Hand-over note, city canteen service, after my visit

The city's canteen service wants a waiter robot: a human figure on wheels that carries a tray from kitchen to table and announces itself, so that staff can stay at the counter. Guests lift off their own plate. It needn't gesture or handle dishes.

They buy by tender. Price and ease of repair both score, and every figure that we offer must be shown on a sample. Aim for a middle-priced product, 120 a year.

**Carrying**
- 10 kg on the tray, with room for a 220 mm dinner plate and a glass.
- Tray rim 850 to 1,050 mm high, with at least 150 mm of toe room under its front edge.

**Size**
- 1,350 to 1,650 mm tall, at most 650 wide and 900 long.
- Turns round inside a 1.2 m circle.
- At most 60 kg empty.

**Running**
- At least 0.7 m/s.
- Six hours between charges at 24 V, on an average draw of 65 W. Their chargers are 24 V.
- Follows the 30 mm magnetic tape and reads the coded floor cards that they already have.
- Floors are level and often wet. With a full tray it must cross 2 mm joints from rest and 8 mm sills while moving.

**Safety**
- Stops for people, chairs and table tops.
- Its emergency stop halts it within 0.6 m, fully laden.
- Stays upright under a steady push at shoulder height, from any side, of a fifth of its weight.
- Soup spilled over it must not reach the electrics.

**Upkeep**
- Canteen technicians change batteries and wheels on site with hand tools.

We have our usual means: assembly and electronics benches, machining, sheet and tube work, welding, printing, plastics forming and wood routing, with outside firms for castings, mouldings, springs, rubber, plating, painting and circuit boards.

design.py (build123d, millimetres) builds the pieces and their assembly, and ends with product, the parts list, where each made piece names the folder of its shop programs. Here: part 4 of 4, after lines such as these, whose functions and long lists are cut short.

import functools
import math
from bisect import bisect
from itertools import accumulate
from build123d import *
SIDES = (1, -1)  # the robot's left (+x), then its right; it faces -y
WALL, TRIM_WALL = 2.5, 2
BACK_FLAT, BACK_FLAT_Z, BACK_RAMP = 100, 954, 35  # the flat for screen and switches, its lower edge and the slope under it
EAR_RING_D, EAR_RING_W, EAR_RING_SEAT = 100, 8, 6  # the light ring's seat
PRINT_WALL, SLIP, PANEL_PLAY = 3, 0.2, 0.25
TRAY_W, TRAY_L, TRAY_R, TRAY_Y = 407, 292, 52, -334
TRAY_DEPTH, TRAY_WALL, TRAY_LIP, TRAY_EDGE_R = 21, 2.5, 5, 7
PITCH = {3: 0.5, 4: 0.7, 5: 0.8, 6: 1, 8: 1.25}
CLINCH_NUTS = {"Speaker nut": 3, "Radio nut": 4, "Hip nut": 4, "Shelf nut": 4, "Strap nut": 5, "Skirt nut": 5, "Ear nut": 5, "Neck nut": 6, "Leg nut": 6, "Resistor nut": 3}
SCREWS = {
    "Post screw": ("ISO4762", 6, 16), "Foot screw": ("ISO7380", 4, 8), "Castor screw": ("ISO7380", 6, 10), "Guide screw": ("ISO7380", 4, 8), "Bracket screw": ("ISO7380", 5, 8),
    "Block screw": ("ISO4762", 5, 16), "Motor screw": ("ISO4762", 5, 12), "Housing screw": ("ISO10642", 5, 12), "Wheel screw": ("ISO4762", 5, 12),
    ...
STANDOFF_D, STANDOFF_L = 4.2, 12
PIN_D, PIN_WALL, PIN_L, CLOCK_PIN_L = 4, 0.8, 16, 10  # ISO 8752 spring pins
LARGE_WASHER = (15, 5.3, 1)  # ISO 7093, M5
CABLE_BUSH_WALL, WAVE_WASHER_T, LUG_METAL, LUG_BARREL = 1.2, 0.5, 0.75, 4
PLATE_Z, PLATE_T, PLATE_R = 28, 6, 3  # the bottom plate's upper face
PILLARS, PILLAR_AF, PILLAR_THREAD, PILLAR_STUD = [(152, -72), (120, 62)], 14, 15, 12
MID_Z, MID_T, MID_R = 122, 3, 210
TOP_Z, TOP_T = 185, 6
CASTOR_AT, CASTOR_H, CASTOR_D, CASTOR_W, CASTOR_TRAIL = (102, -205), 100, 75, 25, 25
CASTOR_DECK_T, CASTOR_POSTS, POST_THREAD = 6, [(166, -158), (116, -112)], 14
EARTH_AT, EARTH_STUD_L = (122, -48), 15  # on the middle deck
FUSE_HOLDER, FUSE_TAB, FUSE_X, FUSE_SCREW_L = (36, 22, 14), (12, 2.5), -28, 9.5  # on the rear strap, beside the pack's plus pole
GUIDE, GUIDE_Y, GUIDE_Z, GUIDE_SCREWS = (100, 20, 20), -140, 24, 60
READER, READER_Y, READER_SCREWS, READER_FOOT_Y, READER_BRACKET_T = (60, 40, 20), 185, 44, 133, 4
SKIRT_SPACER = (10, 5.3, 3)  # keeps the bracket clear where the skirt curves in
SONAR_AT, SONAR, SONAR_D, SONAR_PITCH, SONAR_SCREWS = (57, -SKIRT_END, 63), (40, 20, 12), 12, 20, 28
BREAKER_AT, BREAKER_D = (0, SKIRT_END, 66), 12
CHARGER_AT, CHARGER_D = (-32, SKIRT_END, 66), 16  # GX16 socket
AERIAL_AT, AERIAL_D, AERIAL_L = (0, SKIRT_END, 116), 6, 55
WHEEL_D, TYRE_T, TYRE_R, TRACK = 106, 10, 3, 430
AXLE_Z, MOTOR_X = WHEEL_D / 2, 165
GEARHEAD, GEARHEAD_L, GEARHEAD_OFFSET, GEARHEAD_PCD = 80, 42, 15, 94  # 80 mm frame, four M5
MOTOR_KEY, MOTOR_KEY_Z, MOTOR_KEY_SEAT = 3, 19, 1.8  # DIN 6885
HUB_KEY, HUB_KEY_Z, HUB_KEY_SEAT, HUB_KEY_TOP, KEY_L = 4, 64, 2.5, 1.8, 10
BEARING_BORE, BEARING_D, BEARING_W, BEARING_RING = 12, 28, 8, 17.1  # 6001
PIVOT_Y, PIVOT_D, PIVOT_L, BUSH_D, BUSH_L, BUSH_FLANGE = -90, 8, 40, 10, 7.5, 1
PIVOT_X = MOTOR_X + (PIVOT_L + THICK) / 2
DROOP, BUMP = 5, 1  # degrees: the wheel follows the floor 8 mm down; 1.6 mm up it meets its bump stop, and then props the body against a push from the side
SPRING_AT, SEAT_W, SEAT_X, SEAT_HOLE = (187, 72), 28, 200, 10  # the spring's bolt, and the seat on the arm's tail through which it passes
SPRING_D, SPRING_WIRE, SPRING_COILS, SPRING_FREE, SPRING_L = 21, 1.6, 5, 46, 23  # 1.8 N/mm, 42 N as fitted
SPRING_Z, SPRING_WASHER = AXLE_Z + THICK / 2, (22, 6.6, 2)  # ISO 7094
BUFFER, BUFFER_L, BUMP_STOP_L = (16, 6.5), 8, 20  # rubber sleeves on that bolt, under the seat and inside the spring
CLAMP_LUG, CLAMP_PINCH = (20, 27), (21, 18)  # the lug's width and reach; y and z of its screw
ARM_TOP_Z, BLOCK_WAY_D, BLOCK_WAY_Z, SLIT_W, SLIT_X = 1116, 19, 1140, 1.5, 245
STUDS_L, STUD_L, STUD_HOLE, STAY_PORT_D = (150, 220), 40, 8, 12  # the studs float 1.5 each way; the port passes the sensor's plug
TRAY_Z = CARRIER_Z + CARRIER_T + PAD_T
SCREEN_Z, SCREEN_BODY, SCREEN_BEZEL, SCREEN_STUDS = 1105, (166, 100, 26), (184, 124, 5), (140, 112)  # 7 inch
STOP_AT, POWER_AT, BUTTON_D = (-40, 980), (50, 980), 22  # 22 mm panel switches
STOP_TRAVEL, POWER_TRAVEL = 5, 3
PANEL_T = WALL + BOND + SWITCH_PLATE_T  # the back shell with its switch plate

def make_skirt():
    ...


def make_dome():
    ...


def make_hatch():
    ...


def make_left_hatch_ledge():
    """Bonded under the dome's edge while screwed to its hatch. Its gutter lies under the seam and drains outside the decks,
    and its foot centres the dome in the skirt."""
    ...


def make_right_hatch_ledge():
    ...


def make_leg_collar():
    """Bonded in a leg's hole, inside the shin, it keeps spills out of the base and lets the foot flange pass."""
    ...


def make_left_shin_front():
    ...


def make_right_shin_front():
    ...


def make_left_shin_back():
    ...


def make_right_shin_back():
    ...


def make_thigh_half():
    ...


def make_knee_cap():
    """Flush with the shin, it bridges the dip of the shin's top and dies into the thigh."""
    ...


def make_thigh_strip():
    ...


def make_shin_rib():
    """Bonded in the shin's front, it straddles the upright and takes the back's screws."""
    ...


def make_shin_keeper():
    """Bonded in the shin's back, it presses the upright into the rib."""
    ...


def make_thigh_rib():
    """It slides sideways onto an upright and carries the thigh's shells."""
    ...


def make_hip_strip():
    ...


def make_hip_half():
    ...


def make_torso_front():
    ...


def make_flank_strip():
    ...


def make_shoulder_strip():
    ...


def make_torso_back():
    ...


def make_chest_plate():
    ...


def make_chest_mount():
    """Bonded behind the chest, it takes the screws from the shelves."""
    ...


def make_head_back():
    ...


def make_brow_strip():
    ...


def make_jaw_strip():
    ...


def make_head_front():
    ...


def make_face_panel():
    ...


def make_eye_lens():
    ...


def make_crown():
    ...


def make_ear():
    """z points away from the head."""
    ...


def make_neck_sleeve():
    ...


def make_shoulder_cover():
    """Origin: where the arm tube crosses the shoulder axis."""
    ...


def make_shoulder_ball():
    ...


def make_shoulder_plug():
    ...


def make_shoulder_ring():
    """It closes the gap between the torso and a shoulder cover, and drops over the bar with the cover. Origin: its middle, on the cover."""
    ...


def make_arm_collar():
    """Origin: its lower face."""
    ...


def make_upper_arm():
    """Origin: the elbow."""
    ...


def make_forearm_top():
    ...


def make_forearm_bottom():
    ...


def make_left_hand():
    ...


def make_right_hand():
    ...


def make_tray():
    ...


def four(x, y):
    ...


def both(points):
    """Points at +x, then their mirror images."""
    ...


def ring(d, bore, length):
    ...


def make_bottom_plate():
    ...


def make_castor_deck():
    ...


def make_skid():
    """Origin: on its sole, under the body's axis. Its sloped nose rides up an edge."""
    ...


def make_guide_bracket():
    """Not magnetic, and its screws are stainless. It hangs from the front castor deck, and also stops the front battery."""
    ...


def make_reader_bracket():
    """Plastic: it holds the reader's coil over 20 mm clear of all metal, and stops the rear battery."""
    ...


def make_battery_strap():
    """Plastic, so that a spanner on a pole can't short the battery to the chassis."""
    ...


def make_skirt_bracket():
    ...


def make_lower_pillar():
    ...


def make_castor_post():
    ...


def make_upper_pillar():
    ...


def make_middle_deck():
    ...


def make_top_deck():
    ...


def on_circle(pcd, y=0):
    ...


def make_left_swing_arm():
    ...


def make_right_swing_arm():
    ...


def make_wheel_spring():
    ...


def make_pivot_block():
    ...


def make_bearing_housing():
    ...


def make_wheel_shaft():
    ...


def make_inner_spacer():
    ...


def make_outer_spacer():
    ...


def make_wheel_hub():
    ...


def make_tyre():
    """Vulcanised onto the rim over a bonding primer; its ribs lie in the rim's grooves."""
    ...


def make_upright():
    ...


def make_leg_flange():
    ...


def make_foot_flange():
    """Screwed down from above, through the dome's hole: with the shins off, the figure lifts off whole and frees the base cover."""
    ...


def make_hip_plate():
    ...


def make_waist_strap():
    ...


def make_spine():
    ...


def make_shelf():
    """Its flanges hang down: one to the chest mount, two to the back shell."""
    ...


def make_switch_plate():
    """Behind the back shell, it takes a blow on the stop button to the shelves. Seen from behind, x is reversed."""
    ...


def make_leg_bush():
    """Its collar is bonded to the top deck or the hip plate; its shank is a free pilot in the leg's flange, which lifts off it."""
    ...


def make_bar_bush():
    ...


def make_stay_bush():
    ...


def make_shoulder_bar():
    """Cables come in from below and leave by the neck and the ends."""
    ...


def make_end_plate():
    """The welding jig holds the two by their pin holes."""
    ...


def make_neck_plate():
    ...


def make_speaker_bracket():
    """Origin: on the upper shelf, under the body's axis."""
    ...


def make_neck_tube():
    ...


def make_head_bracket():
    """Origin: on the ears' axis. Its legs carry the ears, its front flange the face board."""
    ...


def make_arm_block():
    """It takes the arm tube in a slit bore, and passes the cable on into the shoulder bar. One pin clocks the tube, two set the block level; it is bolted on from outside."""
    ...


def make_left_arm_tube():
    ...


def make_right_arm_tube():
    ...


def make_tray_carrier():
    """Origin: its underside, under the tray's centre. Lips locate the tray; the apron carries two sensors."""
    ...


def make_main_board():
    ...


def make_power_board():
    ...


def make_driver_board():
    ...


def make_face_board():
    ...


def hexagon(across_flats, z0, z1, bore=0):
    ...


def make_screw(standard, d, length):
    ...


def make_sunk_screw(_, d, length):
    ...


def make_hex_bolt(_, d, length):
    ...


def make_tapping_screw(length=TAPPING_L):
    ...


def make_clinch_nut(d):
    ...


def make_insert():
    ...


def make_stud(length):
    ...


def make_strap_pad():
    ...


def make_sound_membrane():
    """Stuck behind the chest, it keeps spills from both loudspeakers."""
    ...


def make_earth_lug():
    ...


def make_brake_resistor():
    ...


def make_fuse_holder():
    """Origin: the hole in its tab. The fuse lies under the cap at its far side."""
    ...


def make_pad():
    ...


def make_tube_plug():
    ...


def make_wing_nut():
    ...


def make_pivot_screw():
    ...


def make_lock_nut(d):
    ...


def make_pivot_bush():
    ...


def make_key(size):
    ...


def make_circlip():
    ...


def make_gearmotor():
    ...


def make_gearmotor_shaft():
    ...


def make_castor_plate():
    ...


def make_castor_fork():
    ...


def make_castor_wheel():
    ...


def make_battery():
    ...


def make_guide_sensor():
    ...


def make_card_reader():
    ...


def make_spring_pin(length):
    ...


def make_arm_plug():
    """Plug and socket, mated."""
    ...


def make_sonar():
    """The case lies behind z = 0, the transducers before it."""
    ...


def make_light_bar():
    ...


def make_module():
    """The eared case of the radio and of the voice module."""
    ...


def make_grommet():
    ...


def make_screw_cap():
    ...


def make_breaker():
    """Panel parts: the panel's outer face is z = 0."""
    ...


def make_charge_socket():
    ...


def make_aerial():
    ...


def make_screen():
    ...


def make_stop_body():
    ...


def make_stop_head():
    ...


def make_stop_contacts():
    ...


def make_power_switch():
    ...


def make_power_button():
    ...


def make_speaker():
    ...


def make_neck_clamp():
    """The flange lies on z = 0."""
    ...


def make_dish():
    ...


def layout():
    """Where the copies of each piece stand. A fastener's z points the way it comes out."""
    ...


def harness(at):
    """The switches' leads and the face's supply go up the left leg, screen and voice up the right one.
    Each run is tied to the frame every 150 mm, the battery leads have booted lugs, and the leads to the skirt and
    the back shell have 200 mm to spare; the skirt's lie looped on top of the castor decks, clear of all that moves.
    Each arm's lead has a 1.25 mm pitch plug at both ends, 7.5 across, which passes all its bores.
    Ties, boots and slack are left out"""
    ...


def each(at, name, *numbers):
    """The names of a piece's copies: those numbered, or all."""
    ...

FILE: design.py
def sequence(at):
    """The order of assembly."""
    def put(name, *numbers, way=(0, 0, 1), travel=50, also=()):
        """Steps that bring copies in from `way`, a direction in each copy's own frame; `also` are the other parts of the same unit."""
        steps = {}
        for n in numbers or range(1, len(at[name]) + 1):
            heading = (at[name][n - 1] * Pos(way)).position - at[name][n - 1].position
            steps.setdefault((*(round(v, 4) + 0.0 for v in heading), n * bool(also)), []).extend(f"{part}-{n}" for part in (name, *also))
        return [{"put": copies, "from": key[:3], "travel": travel} for key, copies in steps.items()]

    def first(copy):
        return [{"put": [copy]}]

    def group(name, steps, way, travel):
        return [{"group": name, "steps": steps}, {"put": ["@" + name], "from": way, "travel": travel}]

    def span(n, count):
        return range((n - 1) * count + 1, n * count + 1)

    up, down, ahead, astern, aside = (0, 0, 1), (0, 0, -1), (0, -1, 0), (0, 1, 0), (1, 0, 0)
    order = first("Bottom plate-1") + put("Buffer")
    order += group("reader", first("Reader bracket-1") + put("Card reader", way=down) + put("Reader screw", 1, 2), up, 90) + put("Reader screw", 3, 4)
    for n, (s, side) in enumerate(zip(SIDES, ("Left", "Right")), 1):
        out, near, far = (s, 0, 0), 2 * n - 1, 2 * n
        shaft = first(f"Wheel shaft-{n}") + put("Bearing inner ring", near, also=["Bearing outer ring"]) + put("Inner spacer", near) + put("Outer spacer", n) + put("Bearing inner ring", far, also=["Bearing outer ring"])
        housing = first(f"Bearing housing-{n}") + group(f"shaft {n}", shaft, out, 80) + put("Circlip", n) + put("Inner spacer", far) + put("Hub key", n)
        drive = first(f"{side} swing arm-1") + group(f"housing {n}", housing, out, 50) + put("Housing screw", *span(n, 4))
        drive += group(f"motor {n}", [{"put": [f"Gearmotor-{n}", f"Gearmotor shaft-{n}"]}] + put("Motor key", n, travel=70), (-s, 0, 0), 50) + put("Motor screw", *span(n, 4), travel=80)
        drive += group(f"pivot {n}", first(f"Pivot block-{n}") + put("Pivot bush", *span(n, 2)), down, 50) + put("Pivot screw", n, travel=60) + put("Pivot nut", n, travel=20)
        order += group(f"drive {n}", drive, out, 260) + put("Block pin", *span(n, 2)) + put("Block screw", *span(n, 2)) + put("Spring bolt", n, travel=80) + put("Wheel spring", n)
        order += group(f"bump stop {n}", first(f"Spring washer-{n}") + put("Bump stop", n), up, 50) + put("Spring nut", n)
        tyre = [{"put": [f"Tyre-{n}"], "in_place": "poured"}]
        order += group(f"wheel {n}", first(f"Wheel hub-{n}") + tyre, out, 60) + put("Wheel washer", n) + put("Wheel screw", n)
    order += put("Castor post", *range(1, 9)) + put("Post screw", *range(1, 9))
    for n in (1, 2):
        truck = first(f"Castor deck-{n}") + put("Castor plate", *span(n, 2), way=down, travel=110, also=("Castor fork", "Castor wheel")) + put("Castor screw", *span(n, 8), travel=12)
        for k in span(n, 2):
            bracket = first(f"Skirt bracket-{k}") + put("Skirt nut", k, travel=10) + put("Skirt spacer", k)
            truck += group(f"skirt bracket {k}", bracket, down, 110) + put("Bracket screw", *span(k, 2), travel=12)
        if n == 1:
            truck += group("guide", first("Guide bracket-1") + put("Guide sensor", way=down) + put("Guide screw"), down, 110) + put("Foot screw")
            truck += put("Castor post", 9, 10, way=down, travel=110) + put("Post screw", 17, 18) + put("Skid", way=down) + put("Post screw", 19, 20)
        order += group(f"castors {n}", truck, up, 120) + put("Post screw", *span(n + 2, 4))
    order += put("Lower pillar", travel=100) + put("Pillar screw")
    deck = first("Middle deck-1") + put("Strap nut") + put("Radio nut") + put("Resistor nut") + put("Standoff", *range(1, 13), way=down) + put("Earth stud", way=down) + put("Grommet")
    deck += put("Earth lug") + put("Earth nut") + put("Brake resistor") + put("Resistor screw") + put("Radio") + put("Module screw", 1, 2)
    order += group("deck", deck, up, 80) + put("Upper pillar") + put("Main board") + put("Driver board")
    order += group("top deck", first("Top deck-1") + put("Leg nut") + put("Standoff", *range(13, 17), way=down) + put("Leg bush", 1, 2), up, 60)
    order += put("Deck screw") + put("Power board") + put("Board screw", *range(1, 17), travel=90)
    for n in (1, 2):
        order += group(f"upright {n}", first(f"Upright-{n}") + put("Foot flange", n, way=down) + put("Leg flange", n), up, 50)
    order += put("Leg screw")

    skirt = first("Skirt-1") + put("Obstacle sensor", 1, 2, way=down) + put("Floor light", way=down) + put("Breaker", way=down) + put("Breaker nut")
    skirt += put("Charge socket", way=down) + put("Socket nut") + put("Aerial") + put("Aerial nut", way=down)
    order += group("skirt", skirt, up, 900) + put("Skirt screw")
    dome = first("Dome-1") + put("Leg collar", travel=70)
    for k, (n, side) in enumerate(((n, side) for n in (1, 2) for side in ("Left", "Right")), 1):
        dome += group(f"ledge {k}", first(f"{side} hatch ledge-{n}") + put("Insert", *span(k, 2)), down, 170)
    order += group("dome", dome, up, 800)

    frame = first("Hip plate-1") + group("strap", first("Waist strap-1") + put("Hip nut", travel=10), down, 50) + put("Spine")
    for n in (1, 2):
        frame += group(f"shelf {n}", first(f"Shelf-{n}") + put("Shelf nut", *span(n, 2), *span(n + 2, 2), travel=10), up, 120)
    frame += put("Shoulder bar") + put("End plate") + put("Neck plate") + put("Bar bush", 1, 2, 3, travel=20) + put("Leg bush", 3, 4)
    order += group("frame", frame, up, 50) + put("Flange screw") + put("Thigh rib", way=aside, travel=150)
    for n in (1, 2):
        order += group(f"thigh {n}", first(f"Thigh half-{n}") + put("Thigh strip", 2 * n - 1, way=astern, travel=40) + put("Thigh strip", 2 * n, way=ahead, travel=40), ahead, 200)
    order += put("Thigh half", 3, way=ahead, travel=200) + put("Thigh half", 4, way=ahead, travel=200) + put("Knee cap", way=ahead)
    for n, s in enumerate(SIDES, 1):
        order += group(f"hip {n}", first(f"Hip half-{n}") + put("Hip strip", 3 - n, way=ahead, travel=60), (0, -s, 0), 200)
    order += put("Hip screw") + put("Seam screw", 1, 2, travel=20) + put("Arm plug", travel=30)
    order += put("Voice module", way=(1, 0, 0), travel=150) + put("Module screw", 3, 4, travel=20)
    order += group("speakers", first("Speaker bracket-1") + put("Speaker nut", travel=10) + put("Speaker") + put("Speaker screw"), ahead, 80) + put("Shelf screw", travel=120)

    for n, (s, side) in enumerate(zip(SIDES, ("Left", "Right")), 1):
        arm = first(f"{side} arm tube-1") + put("Forearm bottom", n, way=down) + [{"put": [f"Forearm top-{n}"], "from": up, "travel": 230}] + put("Upper arm", n, travel=230) + put("Arm collar", n, travel=80)
        arm += put(f"{side} hand", way=ahead, travel=280) + put("Hand screw", n) + put("Stay bush", n) + put("Tube plug", n)
        arm += put("Arm block", n) + put("Clock pin", n) + put("Pinch screw", *span(n, 2)) + put("Shoulder pin", *span(n, 2))
        order += group(f"arm {n}", arm, (s, 0, 0), 200) + put("Shoulder bolt", *span(n, 2), travel=80)
    order += put("Neck clamp", 1) + put("Neck screw", 1, 2) + put("Neck tube") + put("Clamp screw", 1, travel=25)
    chest = first("Torso front-1") + group("mount", first("Chest mount-1") + put("Insert", *range(9, 13)), astern, 140) + put("Sound membrane", way=astern, travel=140) + put("Chest plate", way=ahead)
    chest += [{"put": each(at, "Flank strip") + each(at, "Shoulder strip"), "from": astern, "travel": 60}]
    order += [{"group": "chest", "steps": chest}, {"put": ["@chest"], "path": [[0, -130, 0], [0, 0, 500]]}] + put("Mount screw", travel=220)
    for n in (1, 2):
        order += group(f"shoulder {n}", first(f"Shoulder cover-{n}") + put("Shoulder ball", n, way=aside, travel=60) + put("Shoulder plug", *span(n, 2)) + put("Shoulder ring", n), up, 180) + put("Cover screw", *span(n, 4))
    bracket = first("Head bracket-1") + put("Neck nut") + put("Ear nut") + put("Bar bush", 4) + put("Standoff", *range(17, 21), way=down) + put("Face board") + put("Board screw", *range(17, 21)) + put("Neck clamp", 2) + put("Neck screw", 3, 4)
    order += put("Neck sleeve", travel=120) + group("head bracket", bracket, up, 50) + put("Clamp screw", 2, travel=25)
    carrier = first("Tray carrier-1") + put("Stud", way=down) + put("Tray pad", way=down) + put("Obstacle sensor", 3, 4) + put("Sensor screw", travel=20)
    order += group("carrier", carrier, up, 60) + put("Stay washer") + put("Wave washer") + put("Wing nut")

    # What follows comes off again for service, each with its own screws
    strips = [{"put": each(at, "Brow strip") + each(at, "Jaw strip"), "from": astern, "travel": 60}]
    order += group("face", first("Head front-1") + put("Face panel", way=astern, travel=130) + put("Eye lens") + put("Crown", 1, way=ahead, travel=120) + strips, ahead, 200)
    order += group("nape", first("Head back-1") + put("Crown", 2, way=ahead, travel=120), astern, 200) + put("Seam screw", *range(7, 11), travel=20)
    for n, s in enumerate(SIDES, 1):
        order += group(f"ear {n}", first(f"Ear-{n}") + put("Ear light", n), (s, 0, 0), 50)
    rear = first("Torso back-1") + put("Switch plate", way=down, travel=120) + put("Screen") + put("Screen nut") + put("Stop switch", also=["Stop head"]) + put("Stop nut", way=down) + put("Stop contacts", way=down)
    rear += put("Power switch", also=["Power button"]) + put("Power nut", way=down)
    order += put("Ear screw") + group("back", rear, astern, 200) + put("Back screw") + put("Seam screw", *range(3, 7), travel=20)
    for n, (s, side) in enumerate(zip(SIDES, ("Left", "Right")), 1):
        order += group(f"shin {n}", first(f"{side} shin front-1") + put("Shin rib", n, way=astern, travel=150), ahead, 300)
        order += group(f"calf {n}", first(f"{side} shin back-1") + put("Shin keeper", n, way=ahead, travel=100), astern, 300) + put("Shin screw", *span(n, 2), travel=20)
    for n, s in enumerate(SIDES, 1):
        order += [{"put": [f"Battery-{n}"], "path": [[0, 0, 25], [0, -34 * s, 0], [0, 0, 240], [0, -200 * s, 0]]}]
        strap = first(f"Battery strap-{n}") + put("Strap pad", n, way=down, travel=90) + (put("Fuse holder") + put("Fuse screw") if n == 2 else [])
        order += [{"group": f"strap {n}", "steps": strap}, {"put": [f"@strap {n}"], "path": [[0, 0, 25], [0, -60 * s, 0], [0, 0, 200]]}]
        order += [{"put": each(at, "Strap screw", 3 - n, 5 - n), "path": [[0, 0, 180], [0, -200 * s, 0]]}, {"put": [f"Hatch-{n}"], "path": [[0, 0, 45], [0, -200 * s, 0]]}]
    return order + put("Hatch screw") + put("Screw cap") + put("Tray") + put("Dish")


def fastenings(at):
    """All joins but threads. Frames are MIG welded; shells are bonded with acrylic adhesive, trim with transfer tape."""
    def join(how, name, other, numbers=(), others=()):
        mine, theirs = each(at, name, *numbers), each(at, other, *others)
        return [[copy, theirs[k * len(theirs) // len(mine)], how] for k, copy in enumerate(mine)]

    joins = join("weld", "Leg flange", "Upright") + join("weld", "Foot flange", "Upright") + join("weld", "Waist strap", "Hip plate") + join("weld", "Spine", "Hip plate") + join("weld", "Shelf", "Spine")
    joins += join("weld", "Shoulder bar", "Spine") + join("weld", "End plate", "Shoulder bar") + join("weld", "Neck plate", "Shoulder bar")
    joins += join("press", "Pivot bush", "Pivot block") + join("press", "Bearing inner ring", "Wheel shaft") + join("overmould", "Tyre", "Wheel hub") + join("snap", "Circlip", "Bearing housing")
    joins += join("press", "Strap nut", "Middle deck") + join("press", "Radio nut", "Middle deck") + join("press", "Neck nut", "Head bracket") + join("press", "Stud", "Tray carrier")
    joins += join("press", "Skirt nut", "Skirt bracket") + join("press", "Resistor nut", "Middle deck") + join("press", "Leg nut", "Top deck")
    joins += join("press", "Hip nut", "Waist strap") + join("press", "Ear nut", "Head bracket") + join("press", "Motor key", "Gearmotor shaft")
    joins += join("press", "Shelf nut", "Shelf", (), (1, 2, 1, 2)) + join("press", "Speaker nut", "Speaker bracket") + join("press", "Earth stud", "Middle deck")
    joins += join("press", "Standoff", "Middle deck", range(1, 13)) + join("press", "Standoff", "Top deck", range(13, 17)) + join("press", "Standoff", "Head bracket", range(17, 21))
    joins += join("press", "Block pin", "Pivot block") + join("press", "Shoulder pin", "Arm block") + join("press", "Clock pin", "Arm block")
    # Inserts are knurled and sunk in hot
    joins += join("press", "Insert", "Left hatch ledge", (1, 2, 5, 6)) + join("press", "Insert", "Right hatch ledge", (3, 4, 7, 8)) + join("press", "Insert", "Chest mount", range(9, 13))
    joins += join("press", "Screw cap", "Hatch screw") + join("press", "Tube plug", "Left arm tube", [1]) + join("press", "Tube plug", "Right arm tube", [2])
    joins += join("clamp", "Neck clamp", "Neck tube") + join("clamp", "Arm block", "Left arm tube", [1]) + join("clamp", "Arm block", "Right arm tube", [2])
    glued = [
        ("Buffer", "Bottom plate"), ("Bump stop", "Spring washer"), ("Obstacle sensor", "Skirt", (1, 2)), ("Floor light", "Skirt"), ("Dome", "Skirt"), ("Leg collar", "Dome"),
        ("Left hatch ledge", "Dome"), ("Right hatch ledge", "Dome"), ("Left hatch ledge", "Skirt"), ("Right hatch ledge", "Skirt"), ("Arm plug", "Shelf", (), [1]), ("Skirt spacer", "Skirt bracket"),
        ("Thigh strip", "Thigh half", (), (1, 2)), ("Thigh strip", "Thigh half", (), (4, 3)), ("Hip strip", "Hip half", (), (2, 1)),
        ("Flank strip", "Torso front"), ("Shoulder strip", "Torso front"), ("Brow strip", "Head front"), ("Jaw strip", "Head front"),
        ("Strap pad", "Battery strap"), ("Leg bush", "Top deck", (1, 2)), ("Leg bush", "Hip plate", (3, 4)), ("Bar bush", "Neck plate", [1]), ("Bar bush", "Shoulder bar", (2, 3)), ("Bar bush", "Head bracket", [4]),
        ("Switch plate", "Torso back"), ("Thigh rib", "Upright"),
        *[(name, f"{side} shin {half}", [n]) for n, side in ((1, "Left"), (2, "Right")) for name, half in (("Shin rib", "front"), ("Shin keeper", "back"))],
        ("Thigh half", "Thigh rib", (), (1, 2, 2, 1)), ("Thigh half", "Thigh half", (1, 2), (4, 3)), ("Chest mount", "Torso front"), ("Chest plate", "Torso front"), ("Sound membrane", "Torso front"),
        ("Forearm top", "Forearm bottom"), ("Arm collar", "Upper arm"), ("Shoulder ball", "Shoulder cover"), ("Shoulder plug", "Shoulder cover"), ("Shoulder ring", "Shoulder cover"), ("Knee cap", "Thigh half", (), (1, 2)),
        *[(name, f"{side} arm tube", [n]) for n, side in ((1, "Left"), (2, "Right")) for name in ("Forearm bottom", "Upper arm", "Stay bush")],
        ("Neck sleeve", "Neck tube"), ("Face panel", "Head front"), ("Eye lens", "Face panel"), ("Crown", "Head front", [1]), ("Crown", "Head back", [2]), ("Ear light", "Ear"), ("Tray pad", "Tray carrier")]
    joins += join("rests", "Battery", "Bottom plate")  # and is pressed down by its strap's foam pad
    return joins + [pair for names in glued for pair in join("glue", *names)] + join("rests", "Tray pad", "Tray")


if __name__ == "__main__":
    AT = layout()
    assembly = Compound(children=[
        *[place * piece for piece in [make_skirt()] for place in AT["Skirt"]],  # Skirt
        *[place * piece for piece in [make_dome()] for place in AT["Dome"]],  # Dome
        *[place * piece for piece in [make_hatch()] for place in AT["Hatch"]],  # Hatch
        *[place * piece for piece in [make_left_hatch_ledge()] for place in AT["Left hatch ledge"]],  # Left hatch ledge
        *[place * piece for piece in [make_right_hatch_ledge()] for place in AT["Right hatch ledge"]],  # Right hatch ledge
        *[place * piece for piece in [make_leg_collar()] for place in AT["Leg collar"]],  # Leg collar
        *[place * piece for piece in [make_thigh_strip()] for place in AT["Thigh strip"]],  # Thigh strip
        *[place * piece for piece in [make_hip_strip()] for place in AT["Hip strip"]],  # Hip strip
        *[place * piece for piece in [make_flank_strip()] for place in AT["Flank strip"]],  # Flank strip
        *[place * piece for piece in [make_shoulder_strip()] for place in AT["Shoulder strip"]],  # Shoulder strip
        *[place * piece for piece in [make_brow_strip()] for place in AT["Brow strip"]],  # Brow strip
        *[place * piece for piece in [make_jaw_strip()] for place in AT["Jaw strip"]],  # Jaw strip
        *[place * piece for piece in [make_left_shin_front()] for place in AT["Left shin front"]],  # Left shin front
        *[place * piece for piece in [make_right_shin_front()] for place in AT["Right shin front"]],  # Right shin front
        *[place * piece for piece in [make_left_shin_back()] for place in AT["Left shin back"]],  # Left shin back
        *[place * piece for piece in [make_right_shin_back()] for place in AT["Right shin back"]],  # Right shin back
        *[place * piece for piece in [make_shin_keeper()] for place in AT["Shin keeper"]],  # Shin keeper
        *[place * piece for piece in [make_thigh_half()] for place in AT["Thigh half"]],  # Thigh half
        *[place * piece for piece in [make_knee_cap()] for place in AT["Knee cap"]],  # Knee cap
        *[place * piece for piece in [make_shin_rib()] for place in AT["Shin rib"]],  # Shin rib
        *[place * piece for piece in [make_thigh_rib()] for place in AT["Thigh rib"]],  # Thigh rib
        *[place * piece for piece in [make_hip_half()] for place in AT["Hip half"]],  # Hip half
        *[place * piece for piece in [make_torso_front()] for place in AT["Torso front"]],  # Torso front
        *[place * piece for piece in [make_torso_back()] for place in AT["Torso back"]],  # Torso back
        *[place * piece for piece in [make_chest_plate()] for place in AT["Chest plate"]],  # Chest plate
        *[place * piece for piece in [make_chest_mount()] for place in AT["Chest mount"]],  # Chest mount
        *[place * piece for piece in [make_neck_sleeve()] for place in AT["Neck sleeve"]],  # Neck sleeve
        *[place * piece for piece in [make_head_front()] for place in AT["Head front"]],  # Head front
        *[place * piece for piece in [make_head_back()] for place in AT["Head back"]],  # Head back
        *[place * piece for piece in [make_face_panel()] for place in AT["Face panel"]],  # Face panel
        *[place * piece for piece in [make_eye_lens()] for place in AT["Eye lens"]],  # Eye lens
        *[place * piece for piece in [make_crown()] for place in AT["Crown"]],  # Crown
        *[place * piece for piece in [make_ear()] for place in AT["Ear"]],  # Ear
        *[place * piece for piece in [make_shoulder_cover()] for place in AT["Shoulder cover"]],  # Shoulder cover
        *[place * piece for piece in [make_shoulder_ball()] for place in AT["Shoulder ball"]],  # Shoulder ball
        *[place * piece for piece in [make_shoulder_plug()] for place in AT["Shoulder plug"]],  # Shoulder plug
        *[place * piece for piece in [make_shoulder_ring()] for place in AT["Shoulder ring"]],  # Shoulder ring
        *[place * piece for piece in [make_arm_collar()] for place in AT["Arm collar"]],  # Arm collar
        *[place * piece for piece in [make_upper_arm()] for place in AT["Upper arm"]],  # Upper arm
        *[place * piece for piece in [make_forearm_top()] for place in AT["Forearm top"]],  # Forearm top
        *[place * piece for piece in [make_forearm_bottom()] for place in AT["Forearm bottom"]],  # Forearm bottom
        *[place * piece for piece in [make_left_hand()] for place in AT["Left hand"]],  # Left hand
        *[place * piece for piece in [make_right_hand()] for place in AT["Right hand"]],  # Right hand
        *[place * piece for piece in [make_tray()] for place in AT["Tray"]],  # Tray
        *[place * piece for piece in [make_bottom_plate()] for place in AT["Bottom plate"]],  # Bottom plate
        *[place * piece for piece in [make_castor_deck()] for place in AT["Castor deck"]],  # Castor deck
        *[place * piece for piece in [make_castor_post()] for place in AT["Castor post"]],  # Castor post
        *[place * piece for piece in [make_skid()] for place in AT["Skid"]],  # Skid
        *[place * piece for piece in [make_switch_plate()] for place in AT["Switch plate"]],  # Switch plate
        *[place * piece for piece in [make_leg_bush()] for place in AT["Leg bush"]],  # Leg bush
        *[place * piece for piece in [make_bar_bush()] for place in AT["Bar bush"]],  # Bar bush
        *[place * piece for piece in [make_stay_bush()] for place in AT["Stay bush"]],  # Stay bush
        *[place * piece for piece in [make_guide_bracket()] for place in AT["Guide bracket"]],  # Guide bracket
        *[place * piece for piece in [make_skirt_bracket()] for place in AT["Skirt bracket"]],  # Skirt bracket
        *[place * piece for piece in [make_reader_bracket()] for place in AT["Reader bracket"]],  # Reader bracket
        *[place * piece for piece in [make_battery_strap()] for place in AT["Battery strap"]],  # Battery strap
        *[place * piece for piece in [make_lower_pillar()] for place in AT["Lower pillar"]],  # Lower pillar
        *[place * piece for piece in [make_upper_pillar()] for place in AT["Upper pillar"]],  # Upper pillar
        *[place * piece for piece in [make_middle_deck()] for place in AT["Middle deck"]],  # Middle deck
        *[place * piece for piece in [make_top_deck()] for place in AT["Top deck"]],  # Top deck
        *[place * piece for piece in [make_left_swing_arm()] for place in AT["Left swing arm"]],  # Left swing arm
        *[place * piece for piece in [make_right_swing_arm()] for place in AT["Right swing arm"]],  # Right swing arm
        *[place * piece for piece in [make_pivot_block()] for place in AT["Pivot block"]],  # Pivot block
        *[place * piece for piece in [make_wheel_spring()] for place in AT["Wheel spring"]],  # Wheel spring
        *[place * piece for piece in [make_bearing_housing()] for place in AT["Bearing housing"]],  # Bearing housing
        *[place * piece for piece in [make_wheel_shaft()] for place in AT["Wheel shaft"]],  # Wheel shaft
        *[place * piece for piece in [make_inner_spacer()] for place in AT["Inner spacer"]],  # Inner spacer
        *[place * piece for piece in [make_outer_spacer()] for place in AT["Outer spacer"]],  # Outer spacer
        *[place * piece for piece in [make_wheel_hub()] for place in AT["Wheel hub"]],  # Wheel hub
        *[place * piece for piece in [make_tyre()] for place in AT["Tyre"]],  # Tyre
        *[place * piece for piece in [make_upright()] for place in AT["Upright"]],  # Upright
        *[place * piece for piece in [make_leg_flange()] for place in AT["Leg flange"]],  # Leg flange
        *[place * piece for piece in [make_foot_flange()] for place in AT["Foot flange"]],  # Foot flange
        *[place * piece for piece in [make_hip_plate()] for place in AT["Hip plate"]],  # Hip plate
        *[place * piece for piece in [make_waist_strap()] for place in AT["Waist strap"]],  # Waist strap
        *[place * piece for piece in [make_spine()] for place in AT["Spine"]],  # Spine
        *[place * piece for piece in [make_shelf()] for place in AT["Shelf"]],  # Shelf
        *[place * piece for piece in [make_shoulder_bar()] for place in AT["Shoulder bar"]],  # Shoulder bar
        *[place * piece for piece in [make_end_plate()] for place in AT["End plate"]],  # End plate
        *[place * piece for piece in [make_neck_plate()] for place in AT["Neck plate"]],  # Neck plate
        *[place * piece for piece in [make_speaker_bracket()] for place in AT["Speaker bracket"]],  # Speaker bracket
        *[place * piece for piece in [make_neck_tube()] for place in AT["Neck tube"]],  # Neck tube
        *[place * piece for piece in [make_head_bracket()] for place in AT["Head bracket"]],  # Head bracket
        *[place * piece for piece in [make_arm_block()] for place in AT["Arm block"]],  # Arm block
        *[place * piece for piece in [make_left_arm_tube()] for place in AT["Left arm tube"]],  # Left arm tube
        *[place * piece for piece in [make_right_arm_tube()] for place in AT["Right arm tube"]],  # Right arm tube
        *[place * piece for piece in [make_tray_carrier()] for place in AT["Tray carrier"]],  # Tray carrier
        *[place * piece for piece in [make_main_board()] for place in AT["Main board"]],  # Main board
        *[place * piece for piece in [make_power_board()] for place in AT["Power board"]],  # Power board
        *[place * piece for piece in [make_driver_board()] for place in AT["Driver board"]],  # Driver board
        *[place * piece for piece in [make_face_board()] for place in AT["Face board"]],  # Face board
        *[place * piece for piece in [make_gearmotor()] for place in AT["Gearmotor"]],  # Gearmotor
        *[place * piece for piece in [make_gearmotor_shaft()] for place in AT["Gearmotor shaft"]],  # Gearmotor shaft
        *[place * piece for piece in [make_circlip()] for place in AT["Circlip"]],  # Circlip
        *[place * piece for piece in [make_pivot_screw()] for place in AT["Pivot screw"]],  # Pivot screw
        *[place * piece for piece in [make_pivot_bush()] for place in AT["Pivot bush"]],  # Pivot bush
        *[place * piece for piece in [make_castor_plate()] for place in AT["Castor plate"]],  # Castor plate
        *[place * piece for piece in [make_castor_fork()] for place in AT["Castor fork"]],  # Castor fork
        *[place * piece for piece in [make_castor_wheel()] for place in AT["Castor wheel"]],  # Castor wheel
        *[place * piece for piece in [make_battery()] for place in AT["Battery"]],  # Battery
        *[place * piece for piece in [make_breaker()] for place in AT["Breaker"]],  # Breaker
        *[place * piece for piece in [make_fuse_holder()] for place in AT["Fuse holder"]],  # Fuse holder
        *[place * piece for piece in [make_brake_resistor()] for place in AT["Brake resistor"]],  # Brake resistor
        *[place * piece for piece in [make_charge_socket()] for place in AT["Charge socket"]],  # Charge socket
        *[place * piece for piece in [make_aerial()] for place in AT["Aerial"]],  # Aerial
        *[place * piece for piece in [make_screen()] for place in AT["Screen"]],  # Screen
        *[place * piece for piece in [make_speaker()] for place in AT["Speaker"]],  # Speaker
        *[place * piece for piece in [make_stop_head()] for place in AT["Stop head"]],  # Stop head
        *[place * piece for piece in [make_stop_contacts()] for place in AT["Stop contacts"]],  # Stop contacts
        *[place * piece for piece in [make_power_switch()] for place in AT["Power switch"]],  # Power switch
        *[place * piece for piece in [make_power_button()] for place in AT["Power button"]],  # Power button
        *[place * piece for piece in [make_neck_clamp()] for place in AT["Neck clamp"]],  # Neck clamp
        *[place * piece for piece in [make_insert()] for place in AT["Insert"]],  # Insert
        *[place * piece for piece in [make_screw_cap()] for place in AT["Screw cap"]],  # Screw cap
        *[place * piece for piece in [make_grommet()] for place in AT["Grommet"]],  # Grommet
        *[place * piece for piece in [make_strap_pad()] for place in AT["Strap pad"]],  # Strap pad
        *[place * piece for piece in [make_sound_membrane()] for place in AT["Sound membrane"]],  # Sound membrane
        *[place * piece for piece in [make_earth_lug()] for place in AT["Earth lug"]],  # Earth lug
        *[place * piece for piece in [make_wing_nut()] for place in AT["Wing nut"]],  # Wing nut
        *[place * piece for piece in [make_tube_plug()] for place in AT["Tube plug"]],  # Tube plug
        *[place * piece for piece in [make_dish()] for place in AT["Dish"]],  # Dish
        *[place * piece for piece in [ring(BEARING_RING, BEARING_BORE, BEARING_W)] for place in AT["Bearing inner ring"]],  # Bearing inner ring
        *[place * piece for piece in [ring(BEARING_D, BEARING_RING + SLIP, BEARING_W)] for place in AT["Bearing outer ring"]],  # Bearing outer ring
        *[place * piece for piece in [make_key(MOTOR_KEY)] for place in AT["Motor key"]],  # Motor key
        *[place * piece for piece in [make_key(HUB_KEY)] for place in AT["Hub key"]],  # Hub key
        *[place * piece for piece in [ring(*LARGE_WASHER)] for place in AT["Wheel washer"]],  # Wheel washer
        *[place * piece for piece in [ring(*LARGE_WASHER)] for place in AT["Stay washer"]],  # Stay washer
        *[place * piece for piece in [ring(*SKIRT_SPACER)] for place in AT["Skirt spacer"]],  # Skirt spacer
        *[place * piece for piece in [make_spring_pin(PIN_L)] for place in AT["Block pin"]],  # Block pin
        *[place * piece for piece in [make_spring_pin(PIN_L)] for place in AT["Shoulder pin"]],  # Shoulder pin
        *[place * piece for piece in [make_spring_pin(CLOCK_PIN_L)] for place in AT["Clock pin"]],  # Clock pin
        *[place * piece for piece in [make_lock_nut(6)] for place in AT["Pivot nut"]],  # Pivot nut
        *[place * piece for piece in [make_lock_nut(6)] for place in AT["Spring nut"]],  # Spring nut
        *[place * piece for piece in [make_lock_nut(5)] for place in AT["Earth nut"]],  # Earth nut
        *[place * piece for piece in [make_stud(STUD_L)] for place in AT["Stud"]],  # Stud
        *[place * piece for piece in [make_stud(EARTH_STUD_L)] for place in AT["Earth stud"]],  # Earth stud
        *[place * piece for piece in [ring(10, 5.3, WAVE_WASHER_T)] for place in AT["Wave washer"]],  # Wave washer
        *[place * piece for piece in [make_tapping_screw()] for place in AT["Shin screw"]],  # Shin screw
        *[place * piece for piece in [make_tapping_screw()] for place in AT["Hand screw"]],  # Hand screw
        *[place * piece for piece in [make_tapping_screw()] for place in AT["Seam screw"]],  # Seam screw
        *[place * piece for piece in [make_tapping_screw(FUSE_SCREW_L)] for place in AT["Fuse screw"]],  # Fuse screw
        *[place * piece for piece in [make_guide_sensor()] for place in AT["Guide sensor"]],  # Guide sensor
        *[place * piece for piece in [make_card_reader()] for place in AT["Card reader"]],  # Card reader
        *[place * piece for piece in [make_arm_plug()] for place in AT["Arm plug"]],  # Arm plug
        *[place * piece for piece in [make_sonar()] for place in AT["Obstacle sensor"]],  # Obstacle sensor
        *[place * piece for piece in [make_light_bar()] for place in AT["Floor light"]],  # Floor light
        *[place * piece for piece in [ring(EAR_RING_D, EAR_RING_D - 2 * EAR_RING_W, EAR_RING_SEAT - 2)] for place in AT["Ear light"]],  # Ear light
        *[place * piece for piece in [make_module()] for place in AT["Radio"]],  # Radio
        *[place * piece for piece in [make_module()] for place in AT["Voice module"]],  # Voice module
        *[place * piece for piece in [make_stop_body()] for place in AT["Stop switch"]],  # Stop switch
        *[place * piece for piece in [hexagon(27, -PANEL_T - 6, -PANEL_T, BUTTON_D)] for place in AT["Stop nut"]],  # Stop nut
        *[place * piece for piece in [hexagon(25, -PANEL_T - 3, -PANEL_T, BUTTON_D)] for place in AT["Power nut"]],  # Power nut
        *[place * piece for piece in [hexagon(14, 0, 2.5, BREAKER_D)] for place in AT["Breaker nut"]],  # Breaker nut
        *[place * piece for piece in [hexagon(18, 0, 2, CHARGER_D)] for place in AT["Socket nut"]],  # Socket nut
        *[place * piece for piece in [hexagon(8, -WALL - 2, -WALL, AERIAL_D)] for place in AT["Aerial nut"]],  # Aerial nut
        *[place * piece for piece in [hexagon(5.5, 0, 2.4, 3)] for place in AT["Screen nut"]],  # Screen nut
        *[place * piece for piece in [ring(STANDOFF_D, 3, STANDOFF_L)] for place in AT["Standoff"]],  # Standoff
        *[place * piece for piece in [make_pad()] for place in AT["Tray pad"]],  # Tray pad
        *[place * piece for piece in [ring(*BUFFER, BUFFER_L)] for place in AT["Buffer"]],  # Buffer
        *[place * piece for piece in [ring(*BUFFER, BUMP_STOP_L)] for place in AT["Bump stop"]],  # Bump stop
        *[place * piece for piece in [ring(*SPRING_WASHER)] for place in AT["Spring washer"]],  # Spring washer
        *[place * piece for piece in [make_clinch_nut(CLINCH_NUTS["Speaker nut"])] for place in AT["Speaker nut"]],  # Speaker nut
        *[place * piece for piece in [make_clinch_nut(CLINCH_NUTS["Radio nut"])] for place in AT["Radio nut"]],  # Radio nut
        *[place * piece for piece in [make_clinch_nut(CLINCH_NUTS["Hip nut"])] for place in AT["Hip nut"]],  # Hip nut
        *[place * piece for piece in [make_clinch_nut(CLINCH_NUTS["Shelf nut"])] for place in AT["Shelf nut"]],  # Shelf nut
        *[place * piece for piece in [make_clinch_nut(CLINCH_NUTS["Strap nut"])] for place in AT["Strap nut"]],  # Strap nut
        *[place * piece for piece in [make_clinch_nut(CLINCH_NUTS["Skirt nut"])] for place in AT["Skirt nut"]],  # Skirt nut
        *[place * piece for piece in [make_clinch_nut(CLINCH_NUTS["Ear nut"])] for place in AT["Ear nut"]],  # Ear nut
        *[place * piece for piece in [make_clinch_nut(CLINCH_NUTS["Neck nut"])] for place in AT["Neck nut"]],  # Neck nut
        *[place * piece for piece in [make_clinch_nut(CLINCH_NUTS["Leg nut"])] for place in AT["Leg nut"]],  # Leg nut
        *[place * piece for piece in [make_clinch_nut(CLINCH_NUTS["Resistor nut"])] for place in AT["Resistor nut"]],  # Resistor nut
        *[place * piece for piece in [make_screw(*SCREWS["Post screw"])] for place in AT["Post screw"]],  # Post screw
        *[place * piece for piece in [make_screw(*SCREWS["Foot screw"])] for place in AT["Foot screw"]],  # Foot screw
        *[place * piece for piece in [make_screw(*SCREWS["Castor screw"])] for place in AT["Castor screw"]],  # Castor screw
        *[place * piece for piece in [make_screw(*SCREWS["Guide screw"])] for place in AT["Guide screw"]],  # Guide screw
        *[place * piece for piece in [make_screw(*SCREWS["Bracket screw"])] for place in AT["Bracket screw"]],  # Bracket screw
        *[place * piece for piece in [make_screw(*SCREWS["Block screw"])] for place in AT["Block screw"]],  # Block screw
        *[place * piece for piece in [make_screw(*SCREWS["Motor screw"])] for place in AT["Motor screw"]],  # Motor screw
        *[place * piece for piece in [make_sunk_screw(*SCREWS["Housing screw"])] for place in AT["Housing screw"]],  # Housing screw
        *[place * piece for piece in [make_screw(*SCREWS["Wheel screw"])] for place in AT["Wheel screw"]],  # Wheel screw
        *[place * piece for piece in [make_screw(*SCREWS["Reader screw"])] for place in AT["Reader screw"]],  # Reader screw
        *[place * piece for piece in [make_screw(*SCREWS["Leg screw"])] for place in AT["Leg screw"]],  # Leg screw
        *[place * piece for piece in [make_screw(*SCREWS["Pillar screw"])] for place in AT["Pillar screw"]],  # Pillar screw
        *[place * piece for piece in [make_screw(*SCREWS["Deck screw"])] for place in AT["Deck screw"]],  # Deck screw
        *[place * piece for piece in [make_screw(*SCREWS["Strap screw"])] for place in AT["Strap screw"]],  # Strap screw
        *[place * piece for piece in [make_screw(*SCREWS["Board screw"])] for place in AT["Board screw"]],  # Board screw
        *[place * piece for piece in [make_screw(*SCREWS["Module screw"])] for place in AT["Module screw"]],  # Module screw
        *[place * piece for piece in [make_screw(*SCREWS["Flange screw"])] for place in AT["Flange screw"]],  # Flange screw
        *[place * piece for piece in [make_screw(*SCREWS["Skirt screw"])] for place in AT["Skirt screw"]],  # Skirt screw
        *[place * piece for piece in [make_screw(*SCREWS["Hatch screw"])] for place in AT["Hatch screw"]],  # Hatch screw
        *[place * piece for piece in [make_screw(*SCREWS["Hip screw"])] for place in AT["Hip screw"]],  # Hip screw
        *[place * piece for piece in [make_screw(*SCREWS["Shelf screw"])] for place in AT["Shelf screw"]],  # Shelf screw
        *[place * piece for piece in [make_screw(*SCREWS["Speaker screw"])] for place in AT["Speaker screw"]],  # Speaker screw
        *[place * piece for piece in [make_screw(*SCREWS["Mount screw"])] for place in AT["Mount screw"]],  # Mount screw
        *[place * piece for piece in [make_screw(*SCREWS["Back screw"])] for place in AT["Back screw"]],  # Back screw
        *[place * piece for piece in [make_screw(*SCREWS["Shoulder bolt"])] for place in AT["Shoulder bolt"]],  # Shoulder bolt
        *[place * piece for piece in [make_screw(*SCREWS["Pinch screw"])] for place in AT["Pinch screw"]],  # Pinch screw
        *[place * piece for piece in [make_screw(*SCREWS["Cover screw"])] for place in AT["Cover screw"]],  # Cover screw
        *[place * piece for piece in [make_screw(*SCREWS["Sensor screw"])] for place in AT["Sensor screw"]],  # Sensor screw
        *[place * piece for piece in [make_screw(*SCREWS["Neck screw"])] for place in AT["Neck screw"]],  # Neck screw
        *[place * piece for piece in [make_screw(*SCREWS["Clamp screw"])] for place in AT["Clamp screw"]],  # Clamp screw
        *[place * piece for piece in [make_screw(*SCREWS["Ear screw"])] for place in AT["Ear screw"]],  # Ear screw
        *[place * piece for piece in [make_screw(*SCREWS["Resistor screw"])] for place in AT["Resistor screw"]],  # Resistor screw
        *[place * piece for piece in [make_hex_bolt(*SCREWS["Spring bolt"])] for place in AT["Spring bolt"]],  # Spring bolt
    ])

    def made(material, finish, *names, **more):
        return {name: {"folder": name.lower().replace(" ", "_"), "material": material, "finish": finish, **more} for name in names}

    def unit(what, material, finish, grams, **more):
        return {"bought": what, "material": material, "finish": finish, "grams": grams, **more}

    def threads(male, d, z0, z1, places=((0, 0),), pitch=None):
        return [{"male": male, "d": d, "pitch": pitch or PITCH[d], "from": [x, y, z0], "to": [x, y, z1]} for x, y in places]

    def copies(*names):
        return [copy for name, *numbers in names for copy in each(AT, name, *numbers)]

    WHITE, GREEN = "#f3f1ec paint", "#2f9e35 paint"
    GEARMOTOR = "DC gear motor 24 V 25 W, 20:1, 150 rpm, 1.5 Nm, 80 mm frame, with two-channel encoder"
    CASTOR = "swivel apparatus castor, top plate 60 x 60, 75 x 25 rubber, 100 high, 25 trail, 75 kg"
    STOP = "emergency stop switch for a 22 mm hole, 40 mm mushroom, twist release, NC contact 10 A"
    POWER = "latching power switch for a 22 mm hole, 5 A, with 24 V light ring"
    BREAKER = "thermal circuit breaker 10 A 32 V DC, push to reset, M12 neck"
    SOCKET = "charging socket, GX16 pattern, 3 pins, 7 A"
    AERIAL = "2.4 GHz stub aerial with bulkhead mount"
    CORNERS = ("front left", "front right", "rear left", "rear right")
    bodies, joints = {"chassis": []}, []
    for n, (s, side) in enumerate(zip(SIDES, ("left", "right")), 1):
        two, fours = (2 * n - 1, 2 * n), range(4 * n - 3, 4 * n + 1)
        bodies[f"{side} swing"] = copies([f"{side.title()} swing arm"], ("Motor screw", *fours), ("Housing screw", *fours), ("Bearing outer ring", *two),
                                         *[(name, n) for name in ("Pivot screw", "Pivot nut", "Gearmotor", "Bearing housing", "Outer spacer", "Circlip")])
        bodies[f"{side} wheel"] = copies(("Bearing inner ring", *two), ("Inner spacer", *two),
                                         *[(name, n) for name in ("Gearmotor shaft", "Motor key", "Wheel shaft", "Hub key", "Wheel hub", "Tyre", "Wheel washer", "Wheel screw")])
        joints += [
            {"name": f"{side} suspension", "type": "hinge", "on": "chassis", "moves": f"{side} swing", "at": [s * PIVOT_X, PIVOT_Y, AXLE_Z], "axis": [1, 0, 0], "range": [-DROOP, BUMP]},
            {"name": f"{side} wheel", "type": "hinge", "on": f"{side} swing", "moves": f"{side} wheel", "at": [s * TRACK / 2, 0, AXLE_Z], "axis": [1, 0, 0]}]
    for n, (corner, place) in enumerate(zip(CORNERS, AT["Castor fork"]), 1):
        x, y, _ = place.position
        bodies[f"{corner} fork"], bodies[f"{corner} roller"] = [f"Castor fork-{n}"], [f"Castor wheel-{n}"]
        joints += [
            {"name": f"{corner} swivel", "type": "hinge", "on": "chassis", "moves": f"{corner} fork", "at": [x, y, CASTOR_H], "axis": [0, 0, 1]},
            {"name": f"{corner} castor", "type": "hinge", "on": f"{corner} fork", "moves": f"{corner} roller", "at": [x, y + CASTOR_TRAIL, CASTOR_D / 2], "axis": [1, 0, 0]}]

    product = {
        "name": "Humanoid restaurant waiter robot",
        "yearly": 120,
        "pieces": {
            **made("ABS", WHITE, "Dome", "Hatch", "Left shin front", "Right shin front", "Left shin back", "Right shin back", "Thigh half", "Hip half", "Torso front", "Torso back", "Head front", "Head back"),
            **made("PETG", WHITE, "Neck sleeve", "Shoulder ball", "Arm collar", "Forearm top", "Forearm bottom", "Left hand", "Right hand", "Shoulder plug", "Shoulder ring"),
            **made("ABS", GREEN, "Skirt", "Chest plate", "Crown"),
            **made("PETG", GREEN, "Ear", "Shoulder cover", "Upper arm", "Knee cap"),
            **made("ABS", "white plastic", "Tray", "Shin rib", "Shin keeper", "Thigh rib"),

            **made("PETG", "white plastic", "Left hatch ledge", "Right hatch ledge", "Leg collar", "Chest mount", "Leg bush", "Bar bush", "Stay bush",
                   "Thigh strip", "Hip strip", "Flank strip", "Shoulder strip", "Brow strip", "Jaw strip", "Battery strap", "Reader bracket"),
            **made("PETG", "black plastic", "Skid"),
            **made("spring steel", "steel", "Wheel spring"),
            **made("acrylic", "#dfe9ff plastic", "Face panel"),
            **made("resin", "#8e9fd6 plastic", "Eye lens"),
            **made("mild steel S235", "dark grey paint", "Bottom plate", "Castor deck", "Left swing arm", "Right swing arm", "Upright", "Leg flange", "Foot flange", "Hip plate", "Waist strap", "Spine", "Shelf",
                   "Shoulder bar", "End plate", "Neck plate"),
            **made("mild steel S235", "zinc steel", "Skirt bracket", "Speaker bracket", "Switch plate", "Head bracket", "Left arm tube", "Right arm tube", "Inner spacer", "Outer spacer"),
            **made("mild steel S235", "zinc steel", "Lower pillar", threads=threads(False, 6, MID_Z - PLATE_Z, MID_Z - PLATE_Z - PILLAR_THREAD) + threads(False, 6, 0, PILLAR_THREAD)),
            **made("mild steel S235", "zinc steel", "Castor post", threads=threads(False, 6, CASTOR_H - PLATE_Z, CASTOR_H - PLATE_Z - POST_THREAD) + threads(False, 6, 0, POST_THREAD)),
            **made("mild steel S235", "zinc steel", "Upper pillar", threads=threads(True, 6, -2, -PILLAR_STUD) + threads(False, 6, TOP_Z - MID_Z - MID_T, TOP_Z - MID_Z - MID_T - PILLAR_THREAD)),
            **made("steel C45", "blackened steel", "Wheel shaft"),
            **made("aluminium 6061-T6", "aluminium", "Top deck", "Pivot block", "Bearing housing", "Wheel hub", "Arm block", "Neck tube"),
            **made("aluminium 5052-H32", "aluminium", "Middle deck", "Guide bracket", "Tray carrier"),
            **made("rubber NR", "black rubber", "Tyre"),
            **made("FR4", "green plastic", "Main board", "Power board", "Driver board", "Face board"),
            # Screws in the running gear, the decks and the frame are set with threadlocker, which is not listed as a join
            **{name: {"bought": f"{standard} M{d}x{length}"} for name, (standard, d, length) in SCREWS.items()},
            **{name: {"bought": what} for name, what in (
                ("Bearing inner ring", "BEARING 6001"), ("Bearing outer ring", "BEARING 6001"), ("Pivot nut", "ISO7040 M6"), ("Screen nut", "ISO4032 M3"), ("Wing nut", "DIN315 M5"),
                ("Standoff", "STANDOFF M3x12"), ("Insert", "INSERT M4x8"), ("Stud", "STUD M5x40"), ("Tray pad", "FOOT 20x3"), ("Wave washer", "DIN137 M5"),
                ("Earth stud", "STUD M5x15"), ("Earth nut", "ISO7040 M5"), ("Shin screw", "TAPPING 2.9x13"), ("Hand screw", "TAPPING 2.9x13"),
                ("Seam screw", "TAPPING 2.9x13"), ("Fuse screw", "TAPPING 2.9x9.5"), ("Spring nut", "ISO7040 M6"))},
            **{name: {"bought": f"CLINCH M{d}"} for name, d in CLINCH_NUTS.items()},
            "Gearmotor": unit(GEARMOTOR, "aluminium", "grey paint", 2180, threads=threads(False, 5, 0, -12, on_circle(GEARHEAD_PCD, GEARHEAD_OFFSET))),
            "Gearmotor shaft": unit(GEARMOTOR, "steel", "steel", 22),
            "Motor key": unit("parallel key DIN6885 A 3 x 3 x 10, steel C45", "steel", "steel", 0.66),
            "Hub key": unit("parallel key DIN6885 A 4 x 4 x 10, steel C45", "steel", "steel", 1.15),
            "Circlip": unit("bore circlip DIN 472 28 x 1.2, groove 29.4 x 1.3", "spring steel", "blackened steel", 1.8),
            **{name: unit("large or penny washer ISO7093 M5, 15 x 1, zinc steel", "steel", "zinc steel", 1.2) for name in ("Wheel washer", "Stay washer")},
            **{name: unit("slotted spring pin ISO 8752 4 x 16, heavy duty, 11.24 kN", "spring steel", "blackened steel", 0.95) for name in ("Block pin", "Shoulder pin")},
            "Clock pin": unit("slotted spring pin ISO 8752 4 x 10, heavy duty, 11.24 kN", "spring steel", "blackened steel", 0.6),
            "Skirt spacer": unit("round nylon spacer for M5, 10 x 5.3 x 3", "PA6", "white plastic", 0.2),
            "Arm plug": unit("keyed wire-to-wire connector, 4 ways, 1.25 mm pitch, 1 A, on an adhesive base", "PA6", "white plastic", 0.6),
            "Pivot screw": unit("shoulder screw 8 x 40, M6, ISO 7379, 12.9", "steel", "blackened steel", 23, threads=threads(True, 6, -2.6, -11)),
            "Pivot bush": unit("flanged plain bush 8 x 10 x 7.5, flange 15, plastic", "PA6", "dark grey plastic", 0.5),
            "Buffer": unit("rubber spring sleeve 16 x 6.5 x 8, 70 Shore A", "rubber", "black rubber", 1.7),
            "Bump stop": unit("rubber spring sleeve 16 x 6.5 x 20, 70 Shore A", "rubber", "black rubber", 4.2),
            "Spring washer": unit("extra large washer ISO7094 M6, 22 x 2, zinc steel", "steel", "zinc steel", 5.4),
            "Castor plate": unit(CASTOR, "zinc steel", "zinc steel", 86),
            "Castor fork": unit(CASTOR, "zinc steel", "zinc steel", 140),
            "Castor wheel": unit(CASTOR, "rubber", "grey rubber", 92),
            "Fuse holder": unit("in-line blade fuse holder with cap and mounting tab, 2.5 mm2 leads, with fuse 15 A 32 V DC, 1000 A breaking", "PA6", "black plastic", 18),
            "Brake resistor": unit("aluminium-housed power resistor 12 ohm, 50 W on a heat sink", "aluminium", "#c9a24a paint", 32),
            "Battery": unit("sealed lead-acid battery 12 V 20 Ah, 181 x 77 x 167, M5 terminals", "ABS", "black plastic", 6000),
            "Breaker": unit(BREAKER, "PA6", "black plastic", 22, threads=threads(True, BREAKER_D, 10 - WALL, -WALL, pitch=1)),
            "Breaker nut": unit(BREAKER, "brass", "nickel", 1.5, threads=threads(False, BREAKER_D, 0, 2.5, pitch=1)),
            "Charge socket": unit(SOCKET, "zinc alloy", "nickel", 12, threads=threads(True, CHARGER_D, 11.5 - WALL, -WALL, pitch=1)),
            "Socket nut": unit(SOCKET, "brass", "nickel", 1.4, threads=threads(False, CHARGER_D, 0, 2, pitch=1)),
            "Aerial": unit(AERIAL, "ABS", "white plastic", 9, threads=threads(True, AERIAL_D, 0, -10, pitch=0.75)),
            "Aerial nut": unit(AERIAL, "brass", "brass", 0.5, threads=threads(False, AERIAL_D, -WALL, -WALL - 2, pitch=0.75)),
            "Stop switch": unit(STOP, "PA6", "black plastic", 14, threads=threads(True, BUTTON_D, -0.5, -13, pitch=1.5)),
            "Stop head": unit(STOP, "PA6", "red plastic", 14),
            "Stop nut": unit(STOP, "PA6", "grey plastic", 4, threads=threads(False, BUTTON_D, -PANEL_T, -PANEL_T - 6, pitch=1.5)),
            "Stop contacts": unit(STOP, "PA6", "grey plastic", 17),
            "Power switch": unit(POWER, "stainless steel 304", "stainless steel", 29, threads=threads(True, BUTTON_D, 0, -16, pitch=1)),
            "Power button": unit(POWER, "stainless steel 304", "stainless steel", 5),
            "Power nut": unit(POWER, "brass", "nickel", 5, threads=threads(False, BUTTON_D, -PANEL_T, -PANEL_T - 3, pitch=1)),
            "Guide sensor": unit("magnetic guide sensor, 8 points, 12 V 0.6 W, serial", "ABS", "black plastic", 150, threads=threads(False, 4, GUIDE[2], GUIDE[2] - 8, [(s * GUIDE_SCREWS / 2, 0) for s in SIDES])),
            "Card reader": unit("RFID floor card reader, 12 V 1 W, serial", "ABS", "blue plastic", 90, threads=threads(False, 4, READER[2], READER[2] - 8, both([(READER_SCREWS / 2, 0)]))),
            "Obstacle sensor": unit("twin ultrasonic range sensor, 5 V 0.1 W, 0.05 to 3 m, 60 degree beam, with socket", "ABS", "black plastic", 14, threads=threads(False, 3, -SONAR[2], 7 - SONAR[2], [(s * SONAR_SCREWS / 2, 0) for s in SIDES])),
            "Radio": unit("2.4 GHz serial radio module in a case, 5 V 0.5 W", "ABS", "black plastic", 35),
            "Voice module": unit("voice player with amplifier in a case, 12 V 4 W, serial", "ABS", "black plastic", 40),
            "Speaker": unit("loudspeaker 52 mm square, 8 ohm, 5 W", "zinc steel", "black paint", 105),
            "Screen": unit("7 inch serial touch screen, panel mount, 12 V 4 W", "ABS", "black plastic", 420, threads=threads(True, 3, 0, -8, four(SCREEN_STUDS[0] / 2, SCREEN_STUDS[1] / 2))),
            "Floor light": unit("LED light bar, blue, 12 V 1 W, 130 mm", "PC", "#3d6bff plastic", 10),
            "Ear light": unit("LED ring, green, 12 V 1 W, 100 mm", "PC", "#6fd34a plastic", 12),
            "Neck clamp": unit("flange shaft clamp SHF25", "aluminium", "aluminium", 85,
                               threads=[{"male": False, "d": 5, "pitch": PITCH[5], "from": [-SLIT_W / 2, *CLAMP_PINCH], "to": [-CLAMP_LUG[0] / 2, *CLAMP_PINCH]}]),
            "Grommet": unit("rubber grommet for a 20 mm hole, 20 x 15, 3 mm panel", "rubber", "black rubber", 2.2, flexible=True),
            "Strap pad": unit("self-adhesive EPDM foam strip 20 x 6, 160 long", "foam", "black rubber", 2.5),
            "Sound membrane": unit("watertight, oil-repellent sound membrane of expanded PTFE, 0.2 thick, 236 x 76 with round ends, self-adhesive but for two 62 mm windows", "foam", "black rubber", 2),
            "Earth lug": unit("uninsulated ring lug for M5 and 2.5 mm2, tinned copper", "copper", "tin", 0.8),
            "Screw cap": unit("push-on screw cap 13 mm for an M4 pan head", "PP", "#2f9e35 plastic", 0.4),
            "Tube plug": unit("ribbed rubber plug for round tube 25 x 2", "rubber", "white rubber", 2.2),
            "Dish": unit("dinner plate 220 mm", "porcelain", "#c9a25e plastic", 360, prop=True),
        },
        "bodies": {**bodies, "stop head": ["Stop head-1"], "power button": ["Power button-1"], "dish": ["Dish-1"]},
        "joins": fastenings(AT),
        "joints": joints + [
            {"name": "emergency stop", "type": "slide", "on": "chassis", "moves": "stop head", "at": [STOP_AT[0], BACK_FLAT, STOP_AT[1]], "axis": [0, -1, 0], "range": [0, STOP_TRAVEL], "holds_by": ["Stop head-1", "Stop switch-1"]},
            {"name": "power", "type": "slide", "on": "chassis", "moves": "power button", "at": [POWER_AT[0], BACK_FLAT, POWER_AT[1]], "axis": [0, -1, 0], "range": [0, POWER_TRAVEL], "holds_by": ["Power button-1", "Power switch-1"]},
            {"name": "serve", "type": "slide", "on": "chassis", "moves": "dish", "at": [0, TRAY_Y, TRAY_Z], "axis": [0, 0, 1], "range": [0, 150], "loose": True}],
        "stops": [{"joint": f"{side} suspension", "at": at, "between": [f"{side.title()} swing arm-1", f"{stop}-{n}"]}
                  for n, side in ((1, "left"), (2, "right")) for at, stop in ((-DROOP, "Buffer"), (BUMP, "Bump stop"))],
        "springs": [{"copy": f"Wheel spring-{n}", "from": ["chassis", [x, y, SPRING_Z + SPRING_L]], "to": [f"{side} swing", [x, y, SPRING_Z]]}
                    for n, (side, (x, y)) in enumerate(zip(("left", "right"), both([SPRING_AT])), 1)],
        # With 10 kg on the tray it weighs 64 kg: the front castors carry 330 N, each drive wheel 105 and the rear castors 85. A castor on a 2 mm lip changes a wheel's load by 6 N.
        # Each wheel needs 0.5 N m to roll, and 1 to reach 0.83 m/s in 3 s. The drivers' 4.3 A give the peak, 150 N of thrust: laden it climbs 4 mm from rest, and a 10 mm sill from 0.6 m/s.
        # Stops are ramped at 1.2 m/s2, and it would tip only at 2.3. A dead stop from full speed leaves 10 J of pitch; going over the skid takes 17.
        # A push at the shoulder lifts the front castors at 57 to 71 N, unladen. From the side it leans the body 1 degree on to a bump stop, and tips it at 97 N (80 across a corner).
        "drives": [{"joint": f"{side} wheel", "by": [f"Gearmotor-{n}", f"Gearmotor shaft-{n}"], "rated": 1.5, "peak": 4, "speed": 900} for n, side in ((1, "left"), (2, "right"))],
        "rolls": {"along": [0, -1, 0], "wheels": [["left wheel", "Tyre-1"], ["right wheel", "Tyre-2"], *([f"{corner} castor", f"Castor wheel-{n}"] for n, corner in enumerate(CORNERS, 1))]},
        "tools": [{"on": "Tray-1", "at": [0, TRAY_Y, TRAY_Z + TRAY_WALL], "payload_kg": 10}],
        "carries": [{"on": ["Tray-1"], "newtons": 100}],
        # Rails
        #   24 V, 9.6 A peak: two batteries in series, 15 A fuse 40 mm from the plus pole, 10 A breaker, 10 A fuse on the power board; the charge socket joins behind the fuse, through a diode.
        #   24 V motors, 2 x 4.3 A peak: the power board's relay, which closes once a resistor has charged the drivers' capacitors; the main board reads this rail, and so finds a welded contact.
        #   24 V coils, 50 mA: that relay's and the brake relay's on each driver. They run through the stop button and the main board's enable, and the charger's plug blocks them.
        #   12 V, 2 A: converter on the power board, behind a 3 A fuse and the power button. 5 V, 0.5 A: converter on the main board.
        #   The chassis is bonded at one point, by 2.5 mm2 from the minus pole to the earth stud: a chafed lead blows the pole's fuse, and no board carries the fault.
        # Loads, each on a cable and a keyed plug of its own
        #   Left and right motor: the driver board on its side (DRV8874); PWM from the main board, which reads the current and stops on a stall or a bump.
        #   Braking: a dropped brake relay takes its motor off the driver and lays it across its 12 ohm 50 W resistor on the middle deck. So stop button, switch, fuse and breaker all halt
        #   the laden robot in 0.45 m from full speed, at 1.4 m/s2 at most. Pushed by hand when off, a motor gives its resistor 2 W at 0.25 m/s, 23 W at 0.83 and 48 W at 1.2.
        #   Encoders, four obstacle sensors, radio (5 V); guide sensor, card reader, screen, voice module (12 V): main board.
        #   Floor lights: switched output of the main board. Face board: 12 V from the main board; ear lights: face board. Speakers: voice module.
        "cables": harness(AT),
        "order": sequence(AT),
        "show": [
            {"light": True, "seconds": 0.5},
            {"move": {"roll": 900}, "seconds": 2.5},
            {"move": {"serve": 150}, "seconds": 1},
            {"move": {"serve": 0, **{f"{corner} swivel": 180 for corner in CORNERS}}, "seconds": 0.7},
            {"move": {"roll": 0}, "seconds": 2}],
        "spec": {"grams": 50000, "size": [None, None, 1500], "volts": 24, "watts": 65, "run_hours": 6},
    }
